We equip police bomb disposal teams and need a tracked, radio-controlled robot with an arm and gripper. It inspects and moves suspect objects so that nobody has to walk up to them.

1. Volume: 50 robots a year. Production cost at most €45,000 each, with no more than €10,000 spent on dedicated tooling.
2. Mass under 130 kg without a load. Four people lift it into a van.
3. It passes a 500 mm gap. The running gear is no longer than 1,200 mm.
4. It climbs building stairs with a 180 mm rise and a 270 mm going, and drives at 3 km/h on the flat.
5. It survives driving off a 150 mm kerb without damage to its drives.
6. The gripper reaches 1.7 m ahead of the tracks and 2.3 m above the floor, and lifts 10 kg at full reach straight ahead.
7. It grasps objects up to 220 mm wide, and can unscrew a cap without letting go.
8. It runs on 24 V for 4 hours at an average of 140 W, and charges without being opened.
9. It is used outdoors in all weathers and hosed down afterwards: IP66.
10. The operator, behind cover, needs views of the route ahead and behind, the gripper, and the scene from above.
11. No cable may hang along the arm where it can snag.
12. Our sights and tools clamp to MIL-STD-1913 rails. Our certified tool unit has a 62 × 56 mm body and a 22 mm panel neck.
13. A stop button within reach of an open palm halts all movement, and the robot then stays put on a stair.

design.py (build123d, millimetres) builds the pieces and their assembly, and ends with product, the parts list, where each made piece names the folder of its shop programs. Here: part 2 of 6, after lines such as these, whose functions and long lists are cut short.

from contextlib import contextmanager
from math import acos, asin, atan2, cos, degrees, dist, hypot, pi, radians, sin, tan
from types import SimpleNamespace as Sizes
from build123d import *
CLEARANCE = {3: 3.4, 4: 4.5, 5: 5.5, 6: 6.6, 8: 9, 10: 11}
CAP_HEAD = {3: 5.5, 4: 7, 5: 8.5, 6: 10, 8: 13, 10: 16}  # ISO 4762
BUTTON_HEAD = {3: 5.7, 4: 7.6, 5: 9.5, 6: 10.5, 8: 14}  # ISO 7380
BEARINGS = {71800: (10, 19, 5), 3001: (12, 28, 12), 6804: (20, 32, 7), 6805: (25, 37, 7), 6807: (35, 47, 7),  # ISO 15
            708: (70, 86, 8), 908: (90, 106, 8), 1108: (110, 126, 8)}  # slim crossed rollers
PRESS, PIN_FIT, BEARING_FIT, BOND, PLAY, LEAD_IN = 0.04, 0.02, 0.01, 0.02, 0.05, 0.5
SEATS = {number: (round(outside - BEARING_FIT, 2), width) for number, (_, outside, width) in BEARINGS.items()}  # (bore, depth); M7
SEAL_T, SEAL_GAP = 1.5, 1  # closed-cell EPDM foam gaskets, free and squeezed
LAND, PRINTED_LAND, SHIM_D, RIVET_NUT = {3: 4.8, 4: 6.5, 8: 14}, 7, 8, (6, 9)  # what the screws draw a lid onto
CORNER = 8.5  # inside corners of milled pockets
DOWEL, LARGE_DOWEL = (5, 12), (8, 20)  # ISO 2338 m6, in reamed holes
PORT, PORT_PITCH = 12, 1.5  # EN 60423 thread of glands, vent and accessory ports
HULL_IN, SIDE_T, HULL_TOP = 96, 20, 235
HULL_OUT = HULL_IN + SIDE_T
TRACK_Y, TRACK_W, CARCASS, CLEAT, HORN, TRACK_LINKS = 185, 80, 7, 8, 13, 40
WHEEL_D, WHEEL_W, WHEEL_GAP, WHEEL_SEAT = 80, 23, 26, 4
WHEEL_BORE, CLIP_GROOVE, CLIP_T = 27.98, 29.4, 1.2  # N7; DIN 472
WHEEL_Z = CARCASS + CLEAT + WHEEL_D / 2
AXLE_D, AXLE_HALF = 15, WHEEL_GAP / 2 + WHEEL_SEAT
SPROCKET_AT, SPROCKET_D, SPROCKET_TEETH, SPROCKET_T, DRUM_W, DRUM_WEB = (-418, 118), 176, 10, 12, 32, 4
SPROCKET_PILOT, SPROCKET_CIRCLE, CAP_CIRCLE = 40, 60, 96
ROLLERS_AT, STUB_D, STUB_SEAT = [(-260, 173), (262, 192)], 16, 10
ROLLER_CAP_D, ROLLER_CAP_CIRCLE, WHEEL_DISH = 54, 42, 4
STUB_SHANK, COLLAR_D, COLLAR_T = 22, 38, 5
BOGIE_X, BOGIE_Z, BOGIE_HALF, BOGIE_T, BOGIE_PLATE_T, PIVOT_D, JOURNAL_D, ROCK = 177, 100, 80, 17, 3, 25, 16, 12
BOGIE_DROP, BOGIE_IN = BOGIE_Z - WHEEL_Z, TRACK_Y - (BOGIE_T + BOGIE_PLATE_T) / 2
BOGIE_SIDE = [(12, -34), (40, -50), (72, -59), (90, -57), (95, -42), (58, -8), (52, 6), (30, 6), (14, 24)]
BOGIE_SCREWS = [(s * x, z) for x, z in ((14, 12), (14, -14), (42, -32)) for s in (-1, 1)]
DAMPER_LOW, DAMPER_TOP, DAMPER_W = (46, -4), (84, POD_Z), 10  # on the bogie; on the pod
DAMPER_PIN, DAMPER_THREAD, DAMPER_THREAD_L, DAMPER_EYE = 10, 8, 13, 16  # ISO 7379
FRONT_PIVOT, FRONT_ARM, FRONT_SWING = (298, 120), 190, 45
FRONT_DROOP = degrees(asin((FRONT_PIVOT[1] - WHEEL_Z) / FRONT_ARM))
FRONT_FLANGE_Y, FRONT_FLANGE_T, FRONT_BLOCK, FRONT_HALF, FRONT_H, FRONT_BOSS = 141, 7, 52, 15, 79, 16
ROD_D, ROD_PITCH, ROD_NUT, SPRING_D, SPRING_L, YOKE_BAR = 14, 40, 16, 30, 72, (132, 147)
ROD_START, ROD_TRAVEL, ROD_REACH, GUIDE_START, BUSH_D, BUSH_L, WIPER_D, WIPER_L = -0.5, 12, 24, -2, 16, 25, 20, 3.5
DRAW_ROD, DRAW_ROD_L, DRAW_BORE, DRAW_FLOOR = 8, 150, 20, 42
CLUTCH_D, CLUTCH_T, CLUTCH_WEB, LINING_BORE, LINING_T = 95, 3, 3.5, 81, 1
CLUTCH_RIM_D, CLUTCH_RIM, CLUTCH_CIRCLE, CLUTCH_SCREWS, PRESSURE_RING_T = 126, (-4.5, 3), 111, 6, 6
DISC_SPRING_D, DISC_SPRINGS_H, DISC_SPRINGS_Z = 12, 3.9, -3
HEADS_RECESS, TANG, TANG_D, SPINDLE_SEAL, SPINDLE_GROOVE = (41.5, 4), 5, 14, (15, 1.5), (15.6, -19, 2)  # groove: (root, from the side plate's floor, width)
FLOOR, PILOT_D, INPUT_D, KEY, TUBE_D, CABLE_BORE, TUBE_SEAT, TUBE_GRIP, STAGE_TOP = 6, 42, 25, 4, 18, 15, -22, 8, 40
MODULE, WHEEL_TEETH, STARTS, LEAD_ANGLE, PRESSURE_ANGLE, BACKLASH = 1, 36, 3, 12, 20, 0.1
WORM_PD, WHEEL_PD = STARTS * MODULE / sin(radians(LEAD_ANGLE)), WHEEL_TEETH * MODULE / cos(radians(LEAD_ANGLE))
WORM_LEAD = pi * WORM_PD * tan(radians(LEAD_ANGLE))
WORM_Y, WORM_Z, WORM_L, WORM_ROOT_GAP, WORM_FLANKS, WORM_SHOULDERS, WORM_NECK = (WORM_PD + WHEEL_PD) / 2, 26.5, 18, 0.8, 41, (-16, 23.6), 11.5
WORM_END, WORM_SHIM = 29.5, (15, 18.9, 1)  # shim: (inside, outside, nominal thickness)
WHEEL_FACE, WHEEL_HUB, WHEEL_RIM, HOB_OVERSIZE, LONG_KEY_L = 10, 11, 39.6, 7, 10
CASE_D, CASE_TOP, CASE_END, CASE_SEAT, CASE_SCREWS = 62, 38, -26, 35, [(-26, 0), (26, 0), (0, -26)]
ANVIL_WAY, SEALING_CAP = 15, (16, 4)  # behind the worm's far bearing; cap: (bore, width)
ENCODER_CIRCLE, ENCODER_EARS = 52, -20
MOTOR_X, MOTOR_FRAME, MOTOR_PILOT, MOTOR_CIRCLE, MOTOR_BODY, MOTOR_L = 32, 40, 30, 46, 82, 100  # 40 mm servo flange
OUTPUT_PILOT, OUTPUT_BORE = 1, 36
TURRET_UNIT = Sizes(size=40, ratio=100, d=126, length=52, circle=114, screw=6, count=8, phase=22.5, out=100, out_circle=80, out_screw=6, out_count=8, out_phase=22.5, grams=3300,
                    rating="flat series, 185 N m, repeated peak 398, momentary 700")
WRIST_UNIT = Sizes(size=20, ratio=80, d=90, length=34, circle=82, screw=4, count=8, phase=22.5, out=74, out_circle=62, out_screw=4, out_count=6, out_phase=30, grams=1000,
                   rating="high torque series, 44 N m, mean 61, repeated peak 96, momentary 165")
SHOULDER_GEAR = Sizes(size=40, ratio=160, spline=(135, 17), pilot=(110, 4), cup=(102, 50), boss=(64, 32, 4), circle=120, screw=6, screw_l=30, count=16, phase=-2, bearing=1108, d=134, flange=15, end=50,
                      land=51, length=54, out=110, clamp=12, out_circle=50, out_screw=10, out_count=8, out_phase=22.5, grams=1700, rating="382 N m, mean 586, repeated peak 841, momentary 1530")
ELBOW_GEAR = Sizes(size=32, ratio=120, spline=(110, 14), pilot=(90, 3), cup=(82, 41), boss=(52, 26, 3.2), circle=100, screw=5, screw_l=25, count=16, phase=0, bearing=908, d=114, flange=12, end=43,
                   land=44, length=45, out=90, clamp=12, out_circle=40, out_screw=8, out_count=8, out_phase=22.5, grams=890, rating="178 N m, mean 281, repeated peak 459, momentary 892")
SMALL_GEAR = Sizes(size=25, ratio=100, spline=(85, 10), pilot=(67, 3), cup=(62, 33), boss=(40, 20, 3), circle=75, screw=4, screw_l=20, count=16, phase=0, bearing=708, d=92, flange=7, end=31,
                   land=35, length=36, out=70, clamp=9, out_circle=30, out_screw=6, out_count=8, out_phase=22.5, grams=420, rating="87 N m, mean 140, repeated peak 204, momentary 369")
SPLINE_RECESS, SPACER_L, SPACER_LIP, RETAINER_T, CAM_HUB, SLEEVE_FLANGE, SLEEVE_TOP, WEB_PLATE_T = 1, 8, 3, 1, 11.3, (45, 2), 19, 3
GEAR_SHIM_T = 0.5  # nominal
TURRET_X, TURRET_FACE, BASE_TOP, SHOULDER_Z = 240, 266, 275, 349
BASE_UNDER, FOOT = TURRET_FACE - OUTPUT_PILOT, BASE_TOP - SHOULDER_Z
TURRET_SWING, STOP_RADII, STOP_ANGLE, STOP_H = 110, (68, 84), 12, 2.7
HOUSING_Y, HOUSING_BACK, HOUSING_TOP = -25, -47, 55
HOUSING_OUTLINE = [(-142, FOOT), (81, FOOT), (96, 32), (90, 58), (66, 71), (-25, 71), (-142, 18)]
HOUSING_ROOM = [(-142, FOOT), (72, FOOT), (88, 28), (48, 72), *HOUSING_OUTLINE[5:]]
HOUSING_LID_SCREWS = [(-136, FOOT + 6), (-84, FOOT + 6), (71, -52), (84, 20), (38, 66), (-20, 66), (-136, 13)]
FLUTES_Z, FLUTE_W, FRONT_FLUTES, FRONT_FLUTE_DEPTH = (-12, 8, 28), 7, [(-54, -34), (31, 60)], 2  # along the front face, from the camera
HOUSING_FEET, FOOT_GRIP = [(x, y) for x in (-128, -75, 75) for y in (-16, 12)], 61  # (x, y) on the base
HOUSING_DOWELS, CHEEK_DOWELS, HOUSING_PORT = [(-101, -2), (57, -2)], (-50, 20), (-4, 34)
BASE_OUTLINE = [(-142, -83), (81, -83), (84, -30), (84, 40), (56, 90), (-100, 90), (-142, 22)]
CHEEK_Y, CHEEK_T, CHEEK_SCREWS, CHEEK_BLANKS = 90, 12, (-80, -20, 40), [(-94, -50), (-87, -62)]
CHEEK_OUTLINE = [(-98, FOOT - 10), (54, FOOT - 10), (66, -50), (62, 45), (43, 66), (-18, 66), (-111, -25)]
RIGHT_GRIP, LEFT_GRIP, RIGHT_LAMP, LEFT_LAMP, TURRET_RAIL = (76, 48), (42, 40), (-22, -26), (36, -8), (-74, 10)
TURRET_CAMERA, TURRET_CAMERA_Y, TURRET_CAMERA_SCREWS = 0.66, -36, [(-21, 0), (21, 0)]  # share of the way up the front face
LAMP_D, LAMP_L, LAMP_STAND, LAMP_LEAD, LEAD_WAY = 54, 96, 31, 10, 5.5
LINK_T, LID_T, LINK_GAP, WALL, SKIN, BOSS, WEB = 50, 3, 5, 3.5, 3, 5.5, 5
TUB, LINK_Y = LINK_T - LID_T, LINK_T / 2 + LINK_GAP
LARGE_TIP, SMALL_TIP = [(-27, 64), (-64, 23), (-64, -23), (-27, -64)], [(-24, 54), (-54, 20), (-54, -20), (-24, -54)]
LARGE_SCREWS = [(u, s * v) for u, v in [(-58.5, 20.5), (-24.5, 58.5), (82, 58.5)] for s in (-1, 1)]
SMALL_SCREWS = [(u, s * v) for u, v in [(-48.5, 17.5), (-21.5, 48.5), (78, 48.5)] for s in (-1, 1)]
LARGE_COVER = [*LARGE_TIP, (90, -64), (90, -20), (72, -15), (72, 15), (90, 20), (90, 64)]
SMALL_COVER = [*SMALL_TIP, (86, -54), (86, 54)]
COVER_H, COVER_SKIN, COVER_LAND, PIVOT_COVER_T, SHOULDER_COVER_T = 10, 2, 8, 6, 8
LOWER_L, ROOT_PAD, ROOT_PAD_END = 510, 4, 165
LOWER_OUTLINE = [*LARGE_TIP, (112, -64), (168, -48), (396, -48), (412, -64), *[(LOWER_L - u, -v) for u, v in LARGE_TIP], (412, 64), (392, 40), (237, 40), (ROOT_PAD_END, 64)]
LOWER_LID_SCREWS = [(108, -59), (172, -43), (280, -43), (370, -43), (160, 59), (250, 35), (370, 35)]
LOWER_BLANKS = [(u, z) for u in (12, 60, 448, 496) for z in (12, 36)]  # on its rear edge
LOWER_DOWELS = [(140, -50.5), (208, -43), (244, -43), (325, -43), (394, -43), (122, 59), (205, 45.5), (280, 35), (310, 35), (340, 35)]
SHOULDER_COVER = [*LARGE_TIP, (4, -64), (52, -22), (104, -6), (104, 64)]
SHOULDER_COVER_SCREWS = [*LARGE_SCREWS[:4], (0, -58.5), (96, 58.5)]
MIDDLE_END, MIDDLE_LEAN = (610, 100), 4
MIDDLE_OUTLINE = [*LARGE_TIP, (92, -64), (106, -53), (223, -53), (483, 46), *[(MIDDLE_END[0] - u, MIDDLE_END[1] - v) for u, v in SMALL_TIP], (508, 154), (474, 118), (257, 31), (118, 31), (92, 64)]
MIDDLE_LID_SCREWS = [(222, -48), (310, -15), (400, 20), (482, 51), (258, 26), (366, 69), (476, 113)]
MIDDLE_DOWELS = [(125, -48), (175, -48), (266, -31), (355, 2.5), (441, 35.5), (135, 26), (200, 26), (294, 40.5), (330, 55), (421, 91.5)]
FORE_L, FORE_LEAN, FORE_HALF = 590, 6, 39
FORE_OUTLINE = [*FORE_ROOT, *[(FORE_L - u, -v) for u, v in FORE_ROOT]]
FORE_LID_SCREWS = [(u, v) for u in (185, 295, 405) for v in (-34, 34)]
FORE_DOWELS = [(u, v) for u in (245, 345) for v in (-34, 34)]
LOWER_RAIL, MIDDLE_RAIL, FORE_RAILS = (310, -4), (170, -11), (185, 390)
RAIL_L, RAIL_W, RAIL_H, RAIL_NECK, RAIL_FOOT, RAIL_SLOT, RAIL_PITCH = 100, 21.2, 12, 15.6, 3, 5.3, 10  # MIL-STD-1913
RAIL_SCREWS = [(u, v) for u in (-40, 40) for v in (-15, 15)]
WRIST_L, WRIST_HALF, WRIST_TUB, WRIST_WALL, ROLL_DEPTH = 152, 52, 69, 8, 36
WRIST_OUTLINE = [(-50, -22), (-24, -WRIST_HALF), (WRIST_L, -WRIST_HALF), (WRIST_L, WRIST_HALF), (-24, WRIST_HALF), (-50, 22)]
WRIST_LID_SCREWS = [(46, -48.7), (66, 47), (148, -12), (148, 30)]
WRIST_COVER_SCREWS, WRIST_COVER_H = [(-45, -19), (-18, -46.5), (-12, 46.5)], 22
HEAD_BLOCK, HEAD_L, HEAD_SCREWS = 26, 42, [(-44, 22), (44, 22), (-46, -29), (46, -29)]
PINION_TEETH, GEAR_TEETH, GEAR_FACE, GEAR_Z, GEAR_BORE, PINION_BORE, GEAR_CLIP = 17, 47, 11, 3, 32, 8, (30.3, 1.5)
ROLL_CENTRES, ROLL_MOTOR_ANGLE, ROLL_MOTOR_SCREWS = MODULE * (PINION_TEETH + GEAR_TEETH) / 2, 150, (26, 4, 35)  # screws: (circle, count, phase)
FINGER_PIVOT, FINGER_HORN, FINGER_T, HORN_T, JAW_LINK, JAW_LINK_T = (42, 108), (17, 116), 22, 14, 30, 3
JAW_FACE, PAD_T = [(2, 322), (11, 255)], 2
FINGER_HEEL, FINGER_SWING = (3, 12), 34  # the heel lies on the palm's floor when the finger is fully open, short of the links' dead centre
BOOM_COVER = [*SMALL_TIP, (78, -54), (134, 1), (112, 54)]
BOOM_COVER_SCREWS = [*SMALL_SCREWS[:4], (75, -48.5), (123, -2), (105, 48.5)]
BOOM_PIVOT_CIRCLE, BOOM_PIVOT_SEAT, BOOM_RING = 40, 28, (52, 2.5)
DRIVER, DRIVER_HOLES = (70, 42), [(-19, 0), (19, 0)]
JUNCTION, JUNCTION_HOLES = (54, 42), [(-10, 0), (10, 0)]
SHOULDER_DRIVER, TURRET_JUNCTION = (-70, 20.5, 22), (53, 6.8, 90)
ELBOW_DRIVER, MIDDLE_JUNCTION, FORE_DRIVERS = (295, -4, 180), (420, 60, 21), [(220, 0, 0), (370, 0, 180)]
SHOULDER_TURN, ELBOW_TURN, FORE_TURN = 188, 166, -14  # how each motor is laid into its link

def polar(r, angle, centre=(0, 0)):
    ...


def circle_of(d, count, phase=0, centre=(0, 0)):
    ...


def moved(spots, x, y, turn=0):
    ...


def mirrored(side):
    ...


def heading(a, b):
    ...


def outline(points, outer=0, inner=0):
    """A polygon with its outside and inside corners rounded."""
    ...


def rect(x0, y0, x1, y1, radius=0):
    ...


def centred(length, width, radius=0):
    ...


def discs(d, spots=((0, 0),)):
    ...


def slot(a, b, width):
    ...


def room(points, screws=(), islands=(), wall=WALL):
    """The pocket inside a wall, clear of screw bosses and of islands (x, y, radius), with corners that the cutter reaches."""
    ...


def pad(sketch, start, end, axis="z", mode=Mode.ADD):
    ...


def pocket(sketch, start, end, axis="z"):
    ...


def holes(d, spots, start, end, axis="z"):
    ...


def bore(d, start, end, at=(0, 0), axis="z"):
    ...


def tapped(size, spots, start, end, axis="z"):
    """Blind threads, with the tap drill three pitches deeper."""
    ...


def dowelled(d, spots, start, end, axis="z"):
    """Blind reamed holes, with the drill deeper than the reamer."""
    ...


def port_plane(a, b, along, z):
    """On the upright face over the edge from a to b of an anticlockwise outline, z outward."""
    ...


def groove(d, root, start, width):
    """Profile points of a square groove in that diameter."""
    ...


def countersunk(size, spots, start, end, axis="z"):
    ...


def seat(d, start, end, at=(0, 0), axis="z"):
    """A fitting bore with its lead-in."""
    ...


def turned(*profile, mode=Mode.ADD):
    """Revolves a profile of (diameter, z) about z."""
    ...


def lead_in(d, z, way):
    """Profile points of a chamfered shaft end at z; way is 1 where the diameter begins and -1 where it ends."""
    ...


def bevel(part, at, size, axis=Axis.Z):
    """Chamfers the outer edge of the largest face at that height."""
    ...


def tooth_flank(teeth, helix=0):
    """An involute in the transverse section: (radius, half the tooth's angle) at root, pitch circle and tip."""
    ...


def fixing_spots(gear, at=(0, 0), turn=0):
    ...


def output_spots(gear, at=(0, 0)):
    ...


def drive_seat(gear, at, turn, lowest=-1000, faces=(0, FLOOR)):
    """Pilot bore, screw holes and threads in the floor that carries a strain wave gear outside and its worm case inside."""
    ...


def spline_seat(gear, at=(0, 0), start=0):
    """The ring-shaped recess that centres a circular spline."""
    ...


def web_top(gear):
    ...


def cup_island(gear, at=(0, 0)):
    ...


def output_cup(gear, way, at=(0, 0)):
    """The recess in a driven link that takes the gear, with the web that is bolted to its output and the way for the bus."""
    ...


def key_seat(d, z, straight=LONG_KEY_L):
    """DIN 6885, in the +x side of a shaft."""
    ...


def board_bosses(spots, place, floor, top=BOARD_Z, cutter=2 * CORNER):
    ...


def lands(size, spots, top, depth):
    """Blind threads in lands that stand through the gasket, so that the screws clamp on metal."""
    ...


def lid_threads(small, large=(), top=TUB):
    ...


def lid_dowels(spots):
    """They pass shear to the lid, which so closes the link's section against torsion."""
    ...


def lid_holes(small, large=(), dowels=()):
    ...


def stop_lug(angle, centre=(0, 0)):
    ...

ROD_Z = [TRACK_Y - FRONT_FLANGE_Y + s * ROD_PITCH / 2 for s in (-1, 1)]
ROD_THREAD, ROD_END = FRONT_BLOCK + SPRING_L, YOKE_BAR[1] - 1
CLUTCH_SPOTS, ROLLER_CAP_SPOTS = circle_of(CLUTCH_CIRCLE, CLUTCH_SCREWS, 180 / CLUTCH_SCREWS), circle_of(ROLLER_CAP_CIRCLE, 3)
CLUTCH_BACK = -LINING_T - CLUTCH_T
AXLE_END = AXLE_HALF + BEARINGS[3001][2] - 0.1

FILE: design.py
DRUM_HUB, TOOTH_TIP_D = SPROCKET_D - 2 * HORN - 4, SPROCKET_D + 8
IDLER_AT = polar(FRONT_ARM, -FRONT_DROOP, FRONT_PIVOT)


def wheel_blank():
    outer, floor = WHEEL_BORE, WHEEL_SEAT + BEARINGS[3001][2]
    with BuildPart() as part:
        turned((outer + 1, 0), (WHEEL_D - 3, 0), (WHEEL_D, 1.5), (WHEEL_D, WHEEL_W - 1.5), (WHEEL_D - 3, WHEEL_W), (WHEEL_D - 8, WHEEL_W), (WHEEL_D - 11, WHEEL_W - WHEEL_DISH),
               (17, WHEEL_W - WHEEL_DISH), (17, floor + 1), (outer - 4, floor + 1), (outer - 4, floor), (outer, floor), *groove(outer, CLIP_GROOVE, WHEEL_SEAT, -CLIP_T - 0.1), (outer, LEAD_IN))
    return part.part


def make_wheel():
    with BuildPart() as part:
        add(wheel_blank())
        with BuildSketch() as windows:
            Circle(WHEEL_D / 2 - 6.5)
            Circle(18, mode=Mode.SUBTRACT)
            with PolarLocations(WHEEL_D / 4, 3):
                Rectangle(WHEEL_D / 2, 9, mode=Mode.SUBTRACT)
            fillet(windows.vertices(), 5.5)
        extrude(amount=WHEEL_W, mode=Mode.SUBTRACT)
    return part.part


def make_roller_wheel():
    with BuildPart() as part:
        add(make_wheel())
        tapped(4, ROLLER_CAP_SPOTS, WHEEL_W - WHEEL_DISH, WHEEL_W - WHEEL_DISH - 10)
    return part.part


def make_roller_cap():
    with BuildPart() as part:
        pad(discs(ROLLER_CAP_D), 0, LID_T)
        bore(BUTTON_HEAD[8] + 1, 0, LID_T)
        holes(CLEARANCE[4], ROLLER_CAP_SPOTS, 0, LID_T)
    return part.part


def make_wheel_axle():
    journal = BEARINGS[3001][0] + BEARING_FIT
    with BuildPart() as part:
        turned((0, -AXLE_END), *lead_in(journal, -AXLE_END, 1), (journal, -AXLE_HALF), *lead_in(AXLE_D + PRESS, -AXLE_HALF, 1),
               *lead_in(AXLE_D + PRESS, AXLE_HALF, -1), (journal, AXLE_HALF), *lead_in(journal, AXLE_END, -1), (0, AXLE_END))
        for s in (-1, 1):
            tapped(8, [(0, 0)], s * AXLE_END, s * (AXLE_END - 14))
    return part.part


def stub_foot(spigot, root, shank):
    """Profile points of a spigot and of the collar that is drawn against the side plate"""
    face = root + STUB_SEAT - LEAD_IN
    return [(0, root), *lead_in(spigot - PLAY, root, 1), (spigot - PLAY, face), (COLLAR_D, face), (COLLAR_D, face + COLLAR_T), (shank + 4, face + COLLAR_T), (shank, face + COLLAR_T + 4)]


def make_roller_stub():
    journal, root, shoulder = BEARINGS[3001][0] + BEARING_FIT, HULL_OUT - STUB_SEAT + LEAD_IN - TRACK_Y, -AXLE_HALF - BEARINGS[3001][2]
    with BuildPart() as part:
        turned(*stub_foot(STUB_D, root, STUB_SHANK), (STUB_SHANK, shoulder - 10), (STUB_D, shoulder - 4), *lead_in(STUB_D, shoulder, -1), (journal, shoulder), *lead_in(journal, AXLE_END, -1), (0, AXLE_END))
        tapped(8, [(0, 0)], root, root + 14)
        tapped(8, [(0, 0)], AXLE_END, AXLE_END - 14)
    return part.part


def make_roller_spacer():
    with BuildPart() as part:
        turned((12.2, -AXLE_HALF), *lead_in(STUB_D, -AXLE_HALF, 1), *lead_in(STUB_D, AXLE_HALF, -1), (12.2, AXLE_HALF))
    return part.part


def make_bogie_pivot():
    root, end = HULL_OUT - STUB_SEAT + LEAD_IN - BOGIE_IN, BOGIE_T + BOGIE_PLATE_T + 0.4
    with BuildPart() as part:
        turned(*stub_foot(PIVOT_D, root, PIVOT_D), *lead_in(PIVOT_D, 0, -1), (JOURNAL_D - PLAY, 0), *lead_in(JOURNAL_D - PLAY, end, -1), (0, end))
        tapped(8, [(0, 0)], root, root + 14)
        tapped(8, [(0, 0)], end, end - 14)
    return part.part


def make_bogie():
    with BuildPart() as part:
        pad(outline(mirrored(BOGIE_SIDE), 8, CORNER), 0, BOGIE_T)
        seat(JOURNAL_D + 2, BOGIE_T, 0)
        for s in (-1, 1):
            seat(AXLE_D, BOGIE_T, 0, (s * BOGIE_HALF, -BOGIE_DROP))
        holes(4, BOGIE_SCREWS, 0, BOGIE_T)
        holes(DAMPER_THREAD, mirrored([DAMPER_LOW]), 0, BOGIE_T)
    return part.part


def make_bogie_plate():
    with BuildPart() as part:
        pad(outline(mirrored(BOGIE_SIDE), 8, CORNER), 0, BOGIE_PLATE_T)
        bore(JOURNAL_D + 1, 0, BOGIE_PLATE_T)
        holes(AXLE_D + 1, mirrored([(BOGIE_HALF, -BOGIE_DROP)]), 0, BOGIE_PLATE_T)
        holes(CLEARANCE[4], BOGIE_SCREWS, 0, BOGIE_PLATE_T)
    return part.part


def make_clutch_disc():
    gear, floor = SMALL_GEAR, CLUTCH_BACK + OUTPUT_PILOT
    with BuildPart() as part:
        add(clutch_disc_blank())
        holes(CLEARANCE[gear.out_screw], output_spots(gear), floor, floor + CLUTCH_WEB)
    return part.part


def clutch_disc_blank():
    gear, floor, rim = SMALL_GEAR, CLUTCH_BACK + OUTPUT_PILOT, CLUTCH_D - 2 * PLAY
    with BuildPart() as part:
        turned((gear.boss[1], floor), (gear.out, floor), (gear.out, CLUTCH_BACK), (rim, CLUTCH_BACK), *lead_in(rim, -LINING_T, -1),
               (LINING_BORE - 3, -LINING_T), (LINING_BORE - 3, floor + CLUTCH_WEB), (gear.boss[1], floor + CLUTCH_WEB))
    return part.part


def pressure_ring_blank():
    face, relief = CLUTCH_BACK - LINING_T, SMALL_GEAR.d + 2
    with BuildPart() as part:
        turned((LINING_BORE, face), (LINING_BORE, face - 2), (relief, face - 2), (relief, face - PRESSURE_RING_T), *lead_in(CLUTCH_RIM_D - 2, face - PRESSURE_RING_T, 1), (CLUTCH_RIM_D - 2, face))
    return part.part


def make_pressure_ring():
    with BuildPart() as part:
        add(pressure_ring_blank())
        holes(5, CLUTCH_SPOTS, CLUTCH_BACK, CLUTCH_BACK - LINING_T - PRESSURE_RING_T)
    return part.part


def make_front_arm():
    with BuildPart() as part:
        pad(discs(CLUTCH_RIM_D), *CLUTCH_RIM)
        pad([discs(CLUTCH_D + 1), outline([(40, -26), (FRONT_BLOCK, -FRONT_HALF), (FRONT_BLOCK, FRONT_HALF), (40, 26)])], 0, FRONT_FLANGE_T)
        pad([discs(2 * FRONT_BOSS), outline([(0, -FRONT_BOSS), (FRONT_BLOCK, -FRONT_HALF), (FRONT_BLOCK, FRONT_HALF), (0, FRONT_BOSS)])], 0, FRONT_H)
        bevel(part, FRONT_H, 2.5)
        seat(CLUTCH_D, CLUTCH_RIM[0], 0)  # runs on the clutch disc
        bore(LINING_BORE - 1, 0, 1)
        bore(HEADS_RECESS[0], 0, HEADS_RECESS[1])
        pocket(slot((-TANG_D / 2, 0), (TANG_D / 2, 0), TANG + PLAY), 0, HEADS_RECESS[1] + TANG)  # turns the encoder's spindle
        holes(CLEARANCE[5], CLUTCH_SPOTS, *CLUTCH_RIM)
        holes(DISC_SPRING_D + 0.5, CLUTCH_SPOTS, DISC_SPRINGS_Z, CLUTCH_RIM[1])
        for z in ROD_Z:
            seat(WIPER_D, FRONT_BLOCK, FRONT_BLOCK - WIPER_L, (0, z), "x")
            bore(BUSH_D, FRONT_BLOCK, GUIDE_START, (0, z), "x")
            bore(ROD_D + 0.5, GUIDE_START, ROD_START - ROD_TRAVEL, (0, z), "x")
        bore(DRAW_BORE, -FRONT_BOSS, DRAW_FLOOR, (0, TRACK_Y - FRONT_FLANGE_Y), "x")  # takes a deep 13 mm socket
        bore(CLEARANCE[DRAW_ROD], DRAW_FLOOR, FRONT_BLOCK, (0, TRACK_Y - FRONT_FLANGE_Y), "x")
    return part.part


def make_guide_rod(d=ROD_D - PLAY):
    with BuildPart() as part:
        turned((0, ROD_START), *lead_in(d, ROD_START, 1), (d, ROD_THREAD - 1.5), (ROD_D + 0.4, ROD_THREAD),
               (ROD_NUT, ROD_THREAD + 1), (ROD_NUT, ROD_END - 1.5), (ROD_NUT - 3, ROD_END), (0, ROD_END))
    return part.part


def make_idler_yoke():
    (back, front), half = YOKE_BAR, ROD_PITCH / 2 + 14
    with BuildPart() as part:
        pad(outline([(back, -half), (front, -half), (front, -10), (FRONT_ARM + 13, -10), (FRONT_ARM + 13, 10), (front, 10), (front, half), (back, half)], 2, 5.5), -14, 14, "y")
        seat(AXLE_D, 10, -10, (FRONT_ARM, 0))
        holes(ROD_NUT, [(0, s * ROD_PITCH / 2) for s in (-1, 1)], back, front + 6, "x")
        tapped(DRAW_ROD, [(0, 0)], back, ROD_END + 2, "x")
    return part.part


def drum_blank(back=((SPROCKET_PILOT, 0), (DRUM_HUB, 0))):
    with BuildPart() as part:
        turned(*back, (DRUM_HUB, 7), (SPROCKET_D, 7), (SPROCKET_D, DRUM_W - 1), (SPROCKET_D - 2, DRUM_W), (SPROCKET_D - 8, DRUM_W),
               (SPROCKET_D - 8, 11), (DRUM_HUB - 8, 11), (DRUM_HUB - 8, DRUM_WEB), (SPROCKET_PILOT + 1, DRUM_WEB), (SPROCKET_PILOT, DRUM_WEB - LEAD_IN))
    return part.part


def make_sprocket_drum():
    with BuildPart() as part:
        add(drum_blank())
        holes(CLEARANCE[6], circle_of(SPROCKET_CIRCLE, 6), 0, DRUM_WEB)
    return part.part


def sprocket_blank():
    return drum_blank([(SPROCKET_PILOT, -SPROCKET_T), (TOOTH_TIP_D, -SPROCKET_T), (TOOTH_TIP_D, 0), (DRUM_HUB, 0)])


def make_sprocket():
    root, tip = DRUM_HUB / 2 + 0.5, TOOTH_TIP_D / 2
    tooth = [(root, -12.5), (tip, -6.5), (tip, 6.5), (root, 12.5)]
    with BuildPart() as part:
        add(sprocket_blank())
        pocket(discs(TOOTH_TIP_D + 2) - outline([polar(r, a + 360 * k / SPROCKET_TEETH) for k in range(SPROCKET_TEETH) for r, a in tooth], 3, 4.5), -SPROCKET_T, 0)
        holes(CLEARANCE[6], circle_of(SPROCKET_CIRCLE, 6), -SPROCKET_T, DRUM_WEB)
        holes(5, circle_of(CAP_CIRCLE, 3, 30), -SPROCKET_T, DRUM_WEB)
    return part.part


def make_sprocket_cap():
    spots = circle_of(CAP_CIRCLE, 3, 30)
    with BuildPart() as part:
        turned((128, 0), (134, 0), (134, 18), (130, 20), (122, 20), (118, 16), (0, 16), (0, 13), (128, 13))
        pad(discs(12, spots), 0, 14)
        pad([slot(polar(14, a), polar(52, a), 6) for a in range(0, 360, 60)], 16, 18)
        holes(CLEARANCE[5], spots, 0, 16)
    return part.part


def track_path():
    """The belt's inner face, from the back of the sprocket along the ground: (length, start, heading, radius or 0) of each arc and straight."""
    small, large = WHEEL_D / 2, SPROCKET_D / 2
    wheels = [(SPROCKET_AT, large), ((-BOGIE_X - BOGIE_HALF, WHEEL_Z), small), (IDLER_AT, small), (ROLLERS_AT[1], small), (ROLLERS_AT[0], small), (SPROCKET_AT, large)]
    path, course = [], -90
    for (a, ra), (b, rb) in zip(wheels, wheels[1:]):
        turn = (heading(a, b) + degrees(asin((ra - rb) / dist(a, b))) - course) % 360
        path.append((ra * radians(turn), polar(ra, course - 90, a), course, ra))
        course += turn
        path.append((dist(polar(ra, course - 90, a), polar(rb, course - 90, b)), polar(ra, course - 90, a), course, 0))
    return [*path, (large * radians(270 - course), polar(large, course - 90, SPROCKET_AT), course, large)]

def along_track(run):
    """Place and heading so far along the belt."""
    for length, start, course, radius in track_path():
        if run <= length + 1e-6:
            turn = degrees(run / radius) if radius else 0
            return *(polar(radius, course + turn - 90, polar(radius, course + 90, start)) if radius else polar(run, course, start)), course + turn
        run -= length


def make_track():
    pitch, half = sum(stretch[0] for stretch in track_path()) / TRACK_LINKS, TRACK_W / 2
    each = lambda points, phase: [outline(moved(mirrored(points), *along_track((k + phase) * pitch))) for k in range(TRACK_LINKS)]
    with BuildPart() as part:
        with BuildSketch():
            with BuildLine():
                run = 0
                for length, _, _, radius in track_path():
                    points = [along_track(run + share * length)[:2] for share in (0, 0.5, 1)]
                    ThreePointArc(*points) if radius else Line(*points[::2])
                    run += length
            inside = make_face()
            offset(amount=CARCASS)
            add(inside, mode=Mode.SUBTRACT)
        extrude(amount=half, both=True)
        pad(each([(9, 2 - CARCASS), (5, -CARCASS - CLEAT)], 0.5), -half, half)  # cleats
        pad(each([(10, -2), (4, HORN)], 0.5), -11, 11)  # guide and drive horns
        for s in (-1, 1):
            pad(each([(6, 2 - CARCASS), (4, -CARCASS - CLEAT)], 0), s * 14, s * 28)  # studs
        pocket(each([(15, 3), (15, -CARCASS - 1)], 0), -SPROCKET_T / 2 - 1, SPROCKET_T / 2 + 1)  # windows for the teeth
    return part.part


# Worm stage: a matched worm set on angular contact bearings, packed with polyglycol gear grease, and shut by the seals of motor, reducer and encoder

MOTOR_SPOTS, ENCODER_SPOTS = circle_of(MOTOR_CIRCLE, 2, 135, (WORM_Y, WORM_Z)), circle_of(ENCODER_CIRCLE, 2, ENCODER_EARS)
INPUT_BEARINGS, WHEEL_CLIP = (0, WORM_Z - WHEEL_HUB / 2 - BEARINGS[6805][2]), (23.9, WORM_Z + WHEEL_HUB / 2, 1.3)  # DIN 471 groove: (root, height, width)
WHEEL_SHAFT_D, WHEEL_SHAFT_END = INPUT_D - BOND, WHEEL_CLIP[1] + 2.8  # the wheel slides on by hand, so no press force passes through gears or bearings


def make_worm_case():
    outer, width = SEATS[71800]
    flange, edge = MOTOR_X - 8, WORM_Y + MOTOR_FRAME / 2
    with BuildPart() as part:
        pad(outline([(-7, -CASE_D / 2), (7, -CASE_D / 2), (MOTOR_X, -7), (MOTOR_X, edge), (flange, edge), (flange - 10, WORM_Y + 12.5), (CASE_END, WORM_Y + 12.5), (CASE_END, 14), (-CASE_D / 2, 6), (-CASE_D / 2, -7)], 0, CORNER), FLOOR, CASE_TOP)
        pad(rect(flange, WORM_Y - MOTOR_FRAME / 2, MOTOR_X, edge), CASE_TOP, WORM_Z + MOTOR_FRAME / 2)
        bore(SLEEVE_FLANGE[0] + 0.4, FLOOR, FLOOR + SLEEVE_FLANGE[1])
        seat(PILOT_D, FLOOR + SLEEVE_FLANGE[1], CASE_TOP)
        holes(CLEARANCE[4], CASE_SCREWS, FLOOR, CASE_TOP)
        holes(CAP_HEAD[4] + 0.6, CASE_SCREWS, CASE_SEAT, CASE_TOP)
        tapped(3, ENCODER_SPOTS, CASE_TOP, CASE_TOP - 7)
        seat(MOTOR_PILOT, MOTOR_X, WORM_END, (WORM_Y, WORM_Z), "x")
        seat(outer, WORM_END, WORM_SHOULDERS[0] - width, (WORM_Y, WORM_Z), "x")
        bore(ANVIL_WAY, 0, CASE_END, (WORM_Y, WORM_Z), "x")
        seat(SEALING_CAP[0], CASE_END, CASE_END + SEALING_CAP[1], (WORM_Y, WORM_Z), "x")
        bore(4, MOTOR_X, flange, MOTOR_SPOTS[0], "x")
        tapped(4, MOTOR_SPOTS[1:], MOTOR_X, flange + 1.5, "x")
    return part.part


def make_left_worm_case():
    with BuildPart() as part:
        mirror(make_worm_case(), Plane.XZ)
    return part.part


def worm_blank():
    (back, front), journal, width, tip = WORM_SHOULDERS, BEARINGS[71800][0] + BEARING_FIT, BEARINGS[71800][2], WORM_PD + 2 * MODULE
    with BuildPart() as part:
        turned((0, back - width), *lead_in(journal, back - width, 1), (journal, back), (WORM_NECK, back), (WORM_NECK, -WORM_L / 2), (tip, -WORM_L / 2),
               (tip, WORM_L / 2), (WORM_NECK, WORM_L / 2), (WORM_NECK, front), (journal, front), *lead_in(journal, WORM_END, -1), (0, WORM_END))
    return part.part


def make_worm():
    root, tip = WORM_PD / 2 - 1.25 * MODULE, WORM_PD / 2 + MODULE
    half_gap = lambda r: (WORM_ROOT_GAP / 2 + (r - root) * tan(radians(WORM_FLANKS / 2))) * 360 / WORM_LEAD
    twist, step = 360 * WORM_L / WORM_LEAD, 360 / STARTS
    with BuildSketch() as section:
        with BuildLine():
            for k in range(STARTS):
                gap = k * step - twist / 2
                for side in (-1, 1):
                    Spline(*[polar(r, gap + side * half_gap(r)) for r in [root + (tip - root) * n / 4 for n in range(5)]])
                ThreePointArc(*[polar(root, gap + side * half_gap(root)) for side in (-1, 0, 1)])
                ThreePointArc(polar(tip, gap + half_gap(tip)), polar(tip, gap + step / 2), polar(tip, gap + step - half_gap(tip)))
        make_face()
    with BuildPart() as part:
        add(worm_blank())
        bore(2 * tip + 1, -WORM_L / 2, WORM_L / 2)
        add(Solid.extrude_linear_with_rotation(section.face().moved(Pos(Z=-WORM_L / 2)), (0, 0, -WORM_L / 2), (0, 0, WORM_L), twist))
        pocket(centred(12, 3), WORM_END - 4, WORM_END)  # takes the motor shaft's tang
    return part.part


def gear_blank(teeth, helix, face, bore_d, hubs=(0, 0), hub_d=0):
    tip = teeth * MODULE / cos(radians(helix)) + 2 * MODULE
    with BuildPart() as part:
        pad(discs(tip), -face / 2, face / 2)
        if hub_d:
            pad(discs(hub_d), *hubs)
        seat(bore_d, min(-face / 2, hubs[0]), max(face / 2, hubs[1]))
    return part.part


def keyway(bore_d, width):
    """DIN 6885 keyway through a hub."""
    pocket(rect(0, -width / 2, bore_d / 2 + 0.45 * width, width / 2), -20, 20)


def make_worm_wheel():
    """Throated: each tooth gap curves round the worm, aslant at its lead angle."""
    pitch, flank = 360 / WHEEL_TEETH, tooth_flank(WHEEL_TEETH, LEAD_ANGLE)
    side = [polar(r, pitch / 2 - half) for r, half in flank]
    side.append(polar(0.6 * MODULE, PRESSURE_ANGLE + 1.4 * pitch, side[-1]))  # relieved toward the rim
    with BuildPart() as gap:
        revolve(outline([*side, *[(x, -y) for x, y in reversed(side)]]).face(), Axis((WORM_Y + HOB_OVERSIZE, 0, 0), (0, 1, 0)))
    with BuildPart() as part:
        pad(discs(WHEEL_RIM), -WHEEL_FACE / 2, WHEEL_FACE / 2)
        Torus(WORM_Y, WORM_PD / 2 - MODULE + BACKLASH, mode=Mode.SUBTRACT)
        with PolarLocations(0, WHEEL_TEETH, pitch / 2):
            add(gap.part, rotation=(-LEAD_ANGLE, 0, 0), mode=Mode.SUBTRACT)
        pad(discs(INPUT_D + 6), -WHEEL_HUB / 2, WHEEL_HUB / 2)
        seat(INPUT_D, -WHEEL_HUB / 2, WHEEL_HUB / 2)
        keyway(INPUT_D, KEY)
    return part.part


def wheel_seat():
    """Profile points of a shaft's end under a worm wheel: a sliding seat, the circlip's groove and the lead-in."""
    return [*groove(WHEEL_SHAFT_D, *WHEEL_CLIP), *lead_in(WHEEL_SHAFT_D, WHEEL_SHAFT_END, -1)]


def make_cable_tube():
    with BuildPart() as part:
        turned((CABLE_BORE + 3, TUBE_SEAT - 2), (TUBE_D + 6, TUBE_SEAT - 2), (TUBE_D + 6, TUBE_SEAT), (TUBE_D - BOND, TUBE_SEAT), *tube_top(TUBE_D - BOND), (CABLE_BORE, TUBE_SEAT - LEAD_IN))
    return part.part


def tube_top(seat_d):
    """Profile points from a tube's seat up to the encoder and into its mouth."""
    return [(seat_d, TUBE_SEAT + TUBE_GRIP), (TUBE_D - PLAY, TUBE_SEAT + TUBE_GRIP + 1), *lead_in(TUBE_D - PLAY, STAGE_TOP, -1), (CABLE_BORE + 1, STAGE_TOP), (CABLE_BORE, STAGE_TOP - LEAD_IN)]


# Joints round a cup set. The floor's screws pass through the circular spline into the housing, which holds the bearing's outer ring.
# The link's screws pass through hub and flexspline into the clamp ring, and draw spacer, shim and inner ring against the hub's lip

def bearing_span(gear):
    """Heights of the crossed roller bearing's outer and inner face."""
    return SPACER_L - gear.land, SPACER_L + BEARINGS[gear.bearing][2] - gear.land


def gear_housing_blank(gear):
    (low, high), seat_d, face, pilot = bearing_span(gear), SEATS[gear.bearing][0], SPLINE_RECESS - gear.spline[1], gear.pilot[0]
    skirt = [(gear.spline[0] + 0.4, face), (gear.spline[0] + 0.4, -0.3), (gear.d, -0.3)] if gear.d > gear.spline[0] else [(gear.d, face)]  # the dust ring lies on it
    with BuildPart() as part:
        turned((pilot + 2 * LEAD_IN, face), *skirt, *lead_in(gear.d, -gear.end, 1)[::-1], (seat_d + 2 * LEAD_IN, -gear.end), (seat_d, LEAD_IN - gear.end), *groove(seat_d, round(seat_d) + 2, low - RETAINER_T - PLAY, RETAINER_T + PLAY),
               (seat_d, high), (round(seat_d) - 4, high), (round(seat_d) - 4, face - gear.flange), (pilot, face - gear.flange), (pilot, face - LEAD_IN))
    return part.part


def make_gear_housing(gear):
    face = SPLINE_RECESS - gear.spline[1]
    with BuildPart() as part:
        add(gear_housing_blank(gear))
        tapped(gear.screw, fixing_spots(gear), face, FLOOR - gear.screw_l - 2)
    return part.part


def gear_hub_blank(gear):
    (low, high), journal, (cup, floor), spigot = bearing_span(gear), gear.out + BEARING_FIT, gear.cup, gear.boss[1]
    with BuildPart() as part:
        turned((spigot, -gear.length), *lead_in(gear.out - PLAY, -gear.length, 1), (gear.out - PLAY, low - 1), (journal, low), (journal, high), (gear.out + 4, high), (gear.out + 4, high + 2),
               (cup + 4, high + 2), (cup + 4, -floor), (spigot + 2 * LEAD_IN, -floor), (spigot, -floor - LEAD_IN))
    return part.part


def make_gear_hub(gear):
    with BuildPart() as part:
        add(gear_hub_blank(gear))
        holes(CLEARANCE[gear.out_screw], output_spots(gear), -gear.length, -gear.cup[1])
    return part.part


def make_gear_spacer(gear):
    top, rim = bearing_span(gear)[0] - GEAR_SHIM_T, BEARINGS[gear.bearing][1] - 6
    lip = [(rim + 5, -gear.land), (rim + 5, SPACER_LIP - gear.land), (rim, SPACER_LIP - gear.land)] if gear is SHOULDER_GEAR else [(rim, -gear.land)]  # shuts the shoulder's seal in
    with BuildPart() as part:
        turned((gear.out + PLAY, -gear.land), *lip, *lead_in(rim, top, -1), (gear.out + 2 * LEAD_IN, top), (gear.out + PLAY, top - LEAD_IN))
    return part.part


def clamp_ring_blank(gear):
    across, spigot, thickness = gear.boss
    face, end, top = thickness - gear.cup[1], 0.3 - gear.length, TUBE_SEAT + TUBE_GRIP
    with BuildPart() as part:
        turned((CABLE_BORE + 2, end), *lead_in(spigot + PRESS, end, 1), (spigot + PRESS, face), *lead_in(across, face, 1), (across, face + gear.clamp), (TUBE_D + 4, face + gear.clamp), (TUBE_D + 4, top),
               (TUBE_D + 2 * LEAD_IN, top), (TUBE_D, top - LEAD_IN), (TUBE_D, TUBE_SEAT), (CABLE_BORE, TUBE_SEAT), (CABLE_BORE, end + 1))
    return part.part


def make_clamp_ring(gear):
    with BuildPart() as part:
        add(clamp_ring_blank(gear))
        holes(gear.out_screw, output_spots(gear), -gear.cup[1], 0)
    return part.part


def make_web_plate():
    gear = SHOULDER_GEAR
    with BuildPart() as part:  # spreads the load of the shoulder's screws on the lower arm
        pad(discs(gear.out_circle + 2 * gear.out_screw), 0, WEB_PLATE_T)
        bore(gear.boss[1], 0, WEB_PLATE_T)
        holes(CLEARANCE[gear.out_screw], output_spots(gear), 0, WEB_PLATE_T)
    return part.part


def make_input_sleeve():
    (outer, width), (flange, thickness), pilot = SEATS[6805], SLEEVE_FLANGE, PILOT_D - BOND
    shoulder = round(outer) - 3
    with BuildPart() as part:
        turned((outer + 2 * LEAD_IN, 0), *lead_in(pilot, 0, 1), (pilot, FLOOR), (flange, FLOOR), (flange, FLOOR + thickness), (PILOT_D - PLAY, FLOOR + thickness), (PILOT_D - PLAY, SLEEVE_TOP - 4), (PILOT_D - 1, SLEEVE_TOP - 3),
               (PILOT_D - 1, SLEEVE_TOP), (outer + 2 * LEAD_IN, SLEEVE_TOP), (outer, SLEEVE_TOP - LEAD_IN), (outer, INPUT_BEARINGS[1]), (shoulder, INPUT_BEARINGS[1]), (shoulder, width), (outer, width), (outer, LEAD_IN))
    return part.part


def input_shaft_blank():
    journal, way, head, step = INPUT_D + BEARING_FIT, TUBE_D + 0.4, -CAM_HUB - 1.2, WORM_Z - WHEEL_HUB / 2
    with BuildPart() as part:
        turned((way, head), (INPUT_D + 4, head), (INPUT_D + 4, -CAM_HUB), (journal, -CAM_HUB), (journal, step - LEAD_IN), (WHEEL_SHAFT_D, step), *wheel_seat(), (way, WHEEL_SHAFT_END))
    return part.part


def make_input_shaft():
    with BuildPart() as part:
        add(input_shaft_blank())
        key_seat(INPUT_D, -CAM_HUB / 2, KEY)
        key_seat(INPUT_D, WORM_Z)
    return part.part


def make_gear_tube():
    with BuildPart() as part:
        turned((CABLE_BORE, TUBE_SEAT), *lead_in(TUBE_D + PRESS, TUBE_SEAT, 1), *tube_top(TUBE_D + PRESS))
    return part.part


TANG_END = HULL_IN + FLOOR - FRONT_FLANGE_Y - HEADS_RECESS[1] - TANG + LEAD_IN


def encoder_spindle_blank():
    shank, collar = TUBE_D - PLAY, TUBE_SEAT + TUBE_GRIP
    with BuildPart() as part:
        turned((0, TANG_END), *lead_in(TANG_D, TANG_END, 1), (TANG_D, TUBE_SEAT + 0.5), *lead_in(shank, TUBE_SEAT + 0.5, 1), *groove(shank, *SPINDLE_GROOVE),
               (shank, collar), (TUBE_D + 3, collar), (TUBE_D + 3, collar + 1), (shank, collar + 1), *lead_in(shank, STAGE_TOP, -1), (0, STAGE_TOP))
    return part.part


def make_encoder_spindle():
    """It reads the front arm itself, so that the angle stays true when the clutch has slipped."""
    with BuildPart() as part:
        add(encoder_spindle_blank())
        pocket([rect(-TANG_D, s * TANG / 2, TANG_D, s * TANG_D) for s in (-1, 1)], TANG_END, TANG_END + TANG + 1)
    return part.part


# Turret

LEAD_ENDS = [(0, FOOT - 5), (LEFT_LAMP[0] - LAMP_LEAD, LEFT_LAMP[1])]
LEAD_PLANE = Plane((*LEAD_ENDS[0], -CHEEK_T / 2), z_dir=(*polar(-1, heading(*LEAD_ENDS)), 0))


def turret_camera_plane():
    """On the housing's slanted front face, x up the face."""
    low, high = HOUSING_OUTLINE[1:3]
    slope = heading(low, high)
    return Plane((*polar(TURRET_CAMERA * dist(low, high), slope, low), HOUSING_Y - TURRET_CAMERA_Y), x_dir=(*polar(1, slope), 0), z_dir=(*polar(1, slope - 90), 0))


def make_turret_base():
    unit = TURRET_UNIT
    with BuildPart() as part:
        pad(outline(BASE_OUTLINE, 6), BASE_UNDER, BASE_TOP)
        bore(unit.out, BASE_UNDER, TURRET_FACE)
        bore(OUTPUT_BORE, BASE_UNDER, BASE_TOP)
        pocket(slot((0, 0), (0, -60), 15), BASE_TOP - 7, BASE_TOP)  # cable way
        bore(LEAD_WAY + 1, 0, CHEEK_Y, (0, BASE_TOP - 5), "y")  # for the left lamp's lead
        countersunk(unit.out_screw, output_spots(unit), BASE_TOP, BASE_UNDER)
        holes(6, HOUSING_FEET, BASE_UNDER, BASE_TOP)
        holes(LARGE_DOWEL[0], HOUSING_DOWELS, BASE_UNDER, BASE_TOP)
        pad(stop_lug(0), BASE_UNDER - STOP_H, BASE_UNDER)  # saves the cable if the limits fail
        tapped(5, [(x, BASE_TOP - 5) for x in CHEEK_SCREWS], CHEEK_Y, CHEEK_Y - 10, "y")
        dowelled(DOWEL[0], [(x, BASE_TOP - 5) for x in CHEEK_DOWELS], CHEEK_Y, CHEEK_Y - DOWEL[1] / 2, "y")
    return part.part


def make_turret_housing():
    feet, camera = [(x, HOUSING_Y - y) for x, y in HOUSING_FEET], turret_camera_plane()
    with BuildPart() as part:
        pad(outline(HOUSING_OUTLINE, 4), HOUSING_BACK, HOUSING_TOP - SEAL_GAP)
        bevel(part, HOUSING_BACK, 1.5)
        pocket(room(HOUSING_ROOM, HOUSING_LID_SCREWS), FLOOR, HOUSING_TOP)
        pocket(slot((0, FLOOR + 10), (0, 36), 18), FOOT, FOOT + 6, "y")  # cable way, shut in by the base
        pocket(slot((0, HOUSING_Y), (0, 20), 18), FOOT, FOOT + 3, "y")
        dowelled(LARGE_DOWEL[0], [(x, HOUSING_Y - y) for x, y in HOUSING_DOWELS], FOOT, FOOT + LARGE_DOWEL[1] / 2 + 1, "y")
        bore(PORT, HOUSING_OUTLINE[0][0], HOUSING_OUTLINE[0][0] + WALL + 1, HOUSING_PORT, "x")
        bore(SHOULDER_GEAR.spline[0] + 1, HOUSING_BACK, 0)
        pocket(rect(-120, -55, -82, 0, CORNER), HOUSING_BACK + 24, FLOOR)  # saves weight
        board_bosses(DRIVER_HOLES, SHOULDER_DRIVER, FLOOR)
        board_bosses(JUNCTION_HOLES, TURRET_JUNCTION, FLOOR, cutter=12)
        drive_seat(SHOULDER_GEAR, (0, 0), SHOULDER_TURN)
        spline_seat(SHOULDER_GEAR)
        lid_threads(HOUSING_LID_SCREWS, top=HOUSING_TOP)
        lands(8, [RIGHT_GRIP], HOUSING_TOP, 14)
        holes(CLEARANCE[6], feet, FOOT, 0, "y")
        holes(10.5, feet, FOOT + FOOT_GRIP, 72, "y")
        pocket([slot((72, z), (110, z), FLUTE_W) for z in FLUTES_Z], 58, 72, "y")  # flutes over the camera
        pocket([slot((a, z - camera.origin.Z), (b, z - camera.origin.Z), FLUTE_W) for z in FLUTES_Z for a, b in FRONT_FLUTES], 0, -FRONT_FLUTE_DEPTH, camera)
        tapped(3, TURRET_CAMERA_SCREWS, 0, -6, camera)
        bore(16, 0, -22, (0, 8), camera)
    return part.part


def make_turret_lid():
    with BuildPart() as part:
        pad(outline(HOUSING_OUTLINE, 4), 0, LID_T)
        lid_holes(HOUSING_LID_SCREWS)
        bore(CLEARANCE[8], 0, LID_T, RIGHT_GRIP)
        bore(CLEARANCE[6], 0, LID_T, RIGHT_LAMP)
        bore(LEAD_WAY, 0, LID_T, (RIGHT_LAMP[0] - LAMP_LEAD, RIGHT_LAMP[1]))
        holes(3, moved(RAIL_SCREWS, *TURRET_RAIL), 0, LID_T)
    return part.part


def make_turret_cheek():
    with BuildPart() as part:
        pad(outline(CHEEK_OUTLINE, 6), -CHEEK_T, 0)
        bevel(part, -CHEEK_T, 1.5)
        seat(16, 0, -9)
        bore(8, -CHEEK_T, 0, LEFT_GRIP)
        bore(CLEARANCE[6], 0, -CHEEK_T, LEFT_LAMP)
        bore(11, 0, -5, LEFT_LAMP)
        bore(7, 0, 2.5 - CHEEK_T, LEAD_ENDS[0])  # three drillings take the lamp's lead
        bore(LEAD_WAY + 1, 8, -dist(*LEAD_ENDS), axis=LEAD_PLANE)
        bore(7.5, -CHEEK_T, -2.5, LEAD_ENDS[1])
        holes(CLEARANCE[5], [(x, FOOT - 5) for x in CHEEK_SCREWS], -CHEEK_T, 0)
        dowelled(DOWEL[0], [(x, FOOT - 5) for x in CHEEK_DOWELS], 0, -DOWEL[1] / 2 - 1)
        holes(4, CHEEK_BLANKS, -CHEEK_T, 0)
    return part.part


def make_trunnion():
    """It slides in its bearing, and is cast into the cheek's wider bore with epoxy once the bearing has centred it."""
    journal, width = BEARINGS[6804][0] - BEARING_FIT, BEARINGS[6804][2]
    gap = CHEEK_Y - LINK_Y - LINK_T - SHOULDER_COVER_T
    with BuildPart() as part:
        turned((0, -8), *lead_in(15.4, -8, 1), (15.4, 0), (journal + 3, 0), (journal + 3, gap - LEAD_IN), (journal, gap - LEAD_IN), *lead_in(journal, gap + width, -1), (0, gap + width))
    return part.part


def make_rest_pad():
    with BuildPart() as part:
        pad(outline([(-20, 2), (8, 2), (20, 12), (20, 17), (-8, 17), (-20, 8)], 1), -PAD_T / 2, PAD_T / 2)
    return part.part


# Arm links

LOWER_COVER_SCREWS = SHOULDER_COVER_SCREWS + moved(LARGE_SCREWS, LOWER_L, 0, 180)
MIDDLE_COVER_SCREWS = LARGE_SCREWS + moved(SMALL_SCREWS, *MIDDLE_END, 180)
FORE_COVER_SCREWS = SMALL_SCREWS + moved(SMALL_SCREWS, FORE_L, 0, 180)
LOWER_PORT = port_plane(*LOWER_OUTLINE[10:12], dist(*LOWER_OUTLINE[10:12]) / 2, TUB / 2)
LID_WINDOW = [(-42, -16), (-18, -42), (66, -42), (66, 42), (-18, 42), (-42, 16)]  # under each cover but the shoulder's


def make_lower_arm():
    gear, face = SHOULDER_GEAR, SHOULDER_GEAR.length - SHOULDER_GEAR.land - ROOT_PAD
    screws = LOWER_LID_SCREWS + LOWER_COVER_SCREWS + LOWER_DOWELS
    with BuildPart() as part:
        pad(outline(LOWER_OUTLINE, 4, CORNER), -ROOT_PAD, TUB - SEAL_GAP)
        pocket(rect(ROOT_PAD_END - 2, -80, LOWER_L + 80, 80), -ROOT_PAD, 0)
        pocket(room(LOWER_OUTLINE, screws), FLOOR, TUB)
        pocket(room(LOWER_OUTLINE, screws, [(0, 0, 70), (LOWER_L, 0, 70)]), SKIN, FLOOR)
        seat(gear.out, -ROOT_PAD, face)
        bore(gear.boss[1], face, FLOOR)
        holes(CLEARANCE[gear.out_screw], output_spots(gear), face, FLOOR)
        drive_seat(ELBOW_GEAR, (LOWER_L, 0), ELBOW_TURN)
        spline_seat(ELBOW_GEAR, (LOWER_L, 0))
        holes(3, LOWER_BLANKS, -LARGE_TIP[0][1], WALL + 1 - LARGE_TIP[0][1], "y")
        board_bosses(DRIVER_HOLES, ELBOW_DRIVER, SKIN)
        lid_threads(LOWER_LID_SCREWS, LOWER_COVER_SCREWS)
        lid_dowels(LOWER_DOWELS)
        bore(PORT, 0, -WALL - 1, axis=LOWER_PORT)
    return part.part


def make_lower_arm_lid():
    with BuildPart() as part:
        pad(outline(LOWER_OUTLINE, 4, CORNER), 0, LID_T)
        pocket(outline(moved(LID_WINDOW, LOWER_L, 0, 180), 8), 0, LID_T)
        lid_holes(LOWER_LID_SCREWS, LOWER_COVER_SCREWS, LOWER_DOWELS)
        holes(3, moved(RAIL_SCREWS, *LOWER_RAIL), 0, LID_T)
    return part.part


def make_middle_arm():
    screws = MIDDLE_LID_SCREWS + MIDDLE_COVER_SCREWS + MIDDLE_DOWELS
    with BuildPart() as part:
        pad(outline(MIDDLE_OUTLINE, 4, CORNER), 0, TUB - SEAL_GAP)
        bevel(part, 0, 1.5)
        pocket(room(MIDDLE_OUTLINE, screws), web_top(ELBOW_GEAR), TUB)
        pocket(room(MIDDLE_OUTLINE, screws, [cup_island(ELBOW_GEAR)]), web_top(SMALL_GEAR), web_top(ELBOW_GEAR))
        pocket(room(MIDDLE_OUTLINE, screws, [cup_island(ELBOW_GEAR), cup_island(SMALL_GEAR, MIDDLE_END)]), SKIN, web_top(SMALL_GEAR))
        output_cup(ELBOW_GEAR, ELBOW_GEAR.boss[1])
        output_cup(SMALL_GEAR, SMALL_GEAR.boss[1], MIDDLE_END)
        board_bosses(JUNCTION_HOLES, MIDDLE_JUNCTION, SKIN)
        lid_threads(MIDDLE_LID_SCREWS, MIDDLE_COVER_SCREWS)
        lid_dowels(MIDDLE_DOWELS)
    return part.part


def make_middle_arm_lid():
    with BuildPart() as part:
        pad(outline(MIDDLE_OUTLINE, 4, CORNER), 0, LID_T)
        pocket([outline(LID_WINDOW, 8), outline(moved(LID_WINDOW, *MIDDLE_END, 180), 8)], 0, LID_T)
        lid_holes(MIDDLE_LID_SCREWS, MIDDLE_COVER_SCREWS, MIDDLE_DOWELS)
        holes(3, moved(RAIL_SCREWS, *MIDDLE_RAIL), 0, LID_T)
    return part.part


def make_forearm():
    screws = FORE_LID_SCREWS + FORE_COVER_SCREWS + FORE_DOWELS
    with BuildPart() as part:
        pad(outline(FORE_OUTLINE, 4, CORNER), 0, TUB - SEAL_GAP)
        bevel(part, 0, 1.5)
        pocket(room(FORE_OUTLINE, screws), FLOOR, TUB)
        pocket(room(FORE_OUTLINE, screws, [(0, 0, 56), (FORE_L, 0, 56)]), SKIN, FLOOR)
        drive_seat(SMALL_GEAR, (0, 0), FORE_TURN)
        spline_seat(SMALL_GEAR)
        drive_seat(WRIST_UNIT, (FORE_L, 0), FORE_TURN + 180)
        for place in FORE_DRIVERS:
            board_bosses(DRIVER_HOLES, place, SKIN)
        lid_threads(FORE_LID_SCREWS, FORE_COVER_SCREWS)
        lid_dowels(FORE_DOWELS)
        holes(3, [p for u in FORE_RAILS for p in moved(RAIL_SCREWS, u, LINK_T / 2)], FORE_HALF, FORE_HALF - WALL - 1, "y")
    return part.part


def make_forearm_lid():
    with BuildPart() as part:
        pad(outline(FORE_OUTLINE, 4, CORNER), 0, LID_T)
        pocket([outline(LID_WINDOW, 8), outline(moved(LID_WINDOW, FORE_L, 0, 180), 8)], 0, LID_T)
        lid_holes(FORE_LID_SCREWS, FORE_COVER_SCREWS, FORE_DOWELS)
    return part.part


def ribbed_cover(points, screws, flute_end):
    """A hollow cap over a joint, under which the cable turns out of the hollow shaft."""
    with BuildPart() as part:
        pad(outline(points, 5, 5), SEAL_GAP, COVER_H)
        bevel(part, COVER_H, 1.5)
        pocket(room(points, islands=[(*p, 7.5) for p in screws], wall=3), 0, COVER_H - COVER_SKIN)
        pocket([slot((abs(v) * 0.8 - 44, v), (flute_end, v), 5) for v in (-36, -22, -8, 8, 22, 36)], COVER_H - 0.8, COVER_H)
        pad(discs(PRINTED_LAND, screws), 0, SEAL_GAP)
        holes(12, screws, COVER_LAND, COVER_H)
        holes(CLEARANCE[4], screws, 0, COVER_H)
    return part.part


def make_elbow_cover():
    with BuildPart() as part:
        add(ribbed_cover(LARGE_COVER, LARGE_SCREWS, 64))
        pad(discs(7, [(0, COVER_H / 2)]), 71, 96, "x")  # stud in the notch
    return part.part


def make_forearm_cover():
    return ribbed_cover(SMALL_COVER, SMALL_SCREWS, 72)

def make_boom_cover():
    d, height = BOOM_RING
    with BuildPart() as part:
        add(ribbed_cover(BOOM_COVER, BOOM_COVER_SCREWS, 84))
        turned((d - 10, COVER_H - 1), (d, COVER_H - 1), (d - 2, COVER_H + height), (d - 8, COVER_H + height))
    return part.part


def make_shoulder_cover():
    outer, width = SEATS[6804]
    with BuildPart() as part:
        pad(outline(SHOULDER_COVER, 5, CORNER), 0, SHOULDER_COVER_T)
        bevel(part, SHOULDER_COVER_T, LEAD_IN)
        seat(outer, SHOULDER_COVER_T, SHOULDER_COVER_T - width)
        bore(round(outer) - 4, 0, SHOULDER_COVER_T)
        countersunk(4, SHOULDER_COVER_SCREWS, SHOULDER_COVER_T, 0)
    return part.part


def make_pivot_cover():
    with BuildPart() as part:
        pad(outline(SMALL_COVER, 4), 0, PIVOT_COVER_T)
        seat(BOOM_PIVOT_SEAT, 0, PIVOT_COVER_T)
        countersunk(4, circle_of(BOOM_PIVOT_CIRCLE, 4, 45) + SMALL_SCREWS, PIVOT_COVER_T, 0)
    return part.part


def make_rail():
    neck, edge, flank = RAIL_NECK / 2, RAIL_W / 2, (RAIL_W - RAIL_NECK) / 2
    with BuildPart() as part:
        pad(outline(mirrored([(neck, RAIL_FOOT), (neck, RAIL_H - 2 * flank - 0.5), (edge, RAIL_H - flank - 0.5), (edge, RAIL_H - flank), (neck, RAIL_H)])), -RAIL_L / 2, RAIL_L / 2, "x")
        pocket([rect(x - RAIL_SLOT / 2, -RAIL_W, x + RAIL_SLOT / 2, RAIL_W) for x in range(-4 * RAIL_PITCH, 5 * RAIL_PITCH, RAIL_PITCH)], RAIL_H - 3, RAIL_H)
        ear = [(RAIL_L / 2, 13), (44, 20), (36, 20), (26, 11)]
        pad(outline(mirrored([*[(x, -y) for x, y in reversed(ear)], *ear]), 3, 5.5), 0, RAIL_FOOT)
        holes(CLEARANCE[3], RAIL_SCREWS, 0, RAIL_FOOT)
    return part.part


# Wrist and claw

ROLL_MOTOR_AT = polar(ROLL_CENTRES, ROLL_MOTOR_ANGLE)
ROLL_MOTOR_SPOTS = circle_of(*ROLL_MOTOR_SCREWS, ROLL_MOTOR_AT)
ROLL_PLANE = Plane((WRIST_L, 0, ROLL_DEPTH), x_dir=(0, 1, 0), z_dir=(1, 0, 0))
ROLL_BEARINGS = (GEAR_Z + GEAR_FACE + 1, HEAD_L - BEARINGS[6807][2])
NUT_Z = FINGER_HORN[1] + JAW_LINK
OPEN_HORN = polar(dist(FINGER_PIVOT, FINGER_HORN), heading(FINGER_PIVOT, FINGER_HORN) - FINGER_SWING, FINGER_PIVOT)
JAW_STROKE = round(OPEN_HORN[1] + JAW_LINK * cos(asin((OPEN_HORN[0] - FINGER_HORN[0]) / JAW_LINK)) - NUT_Z, 2)
GRIPPER_CAMERA_Z, GRIPPER_CAMERA_SCREWS = 74, [(-22, 76), (22, 76)]


def wrist_room(*islands):
    inside = [(min(u, WRIST_L - WRIST_WALL + WALL), v) for u, v in WRIST_OUTLINE]
    return room(inside, [p for p in WRIST_LID_SCREWS if p[0] < WRIST_L - WRIST_WALL] + WRIST_COVER_SCREWS, islands)
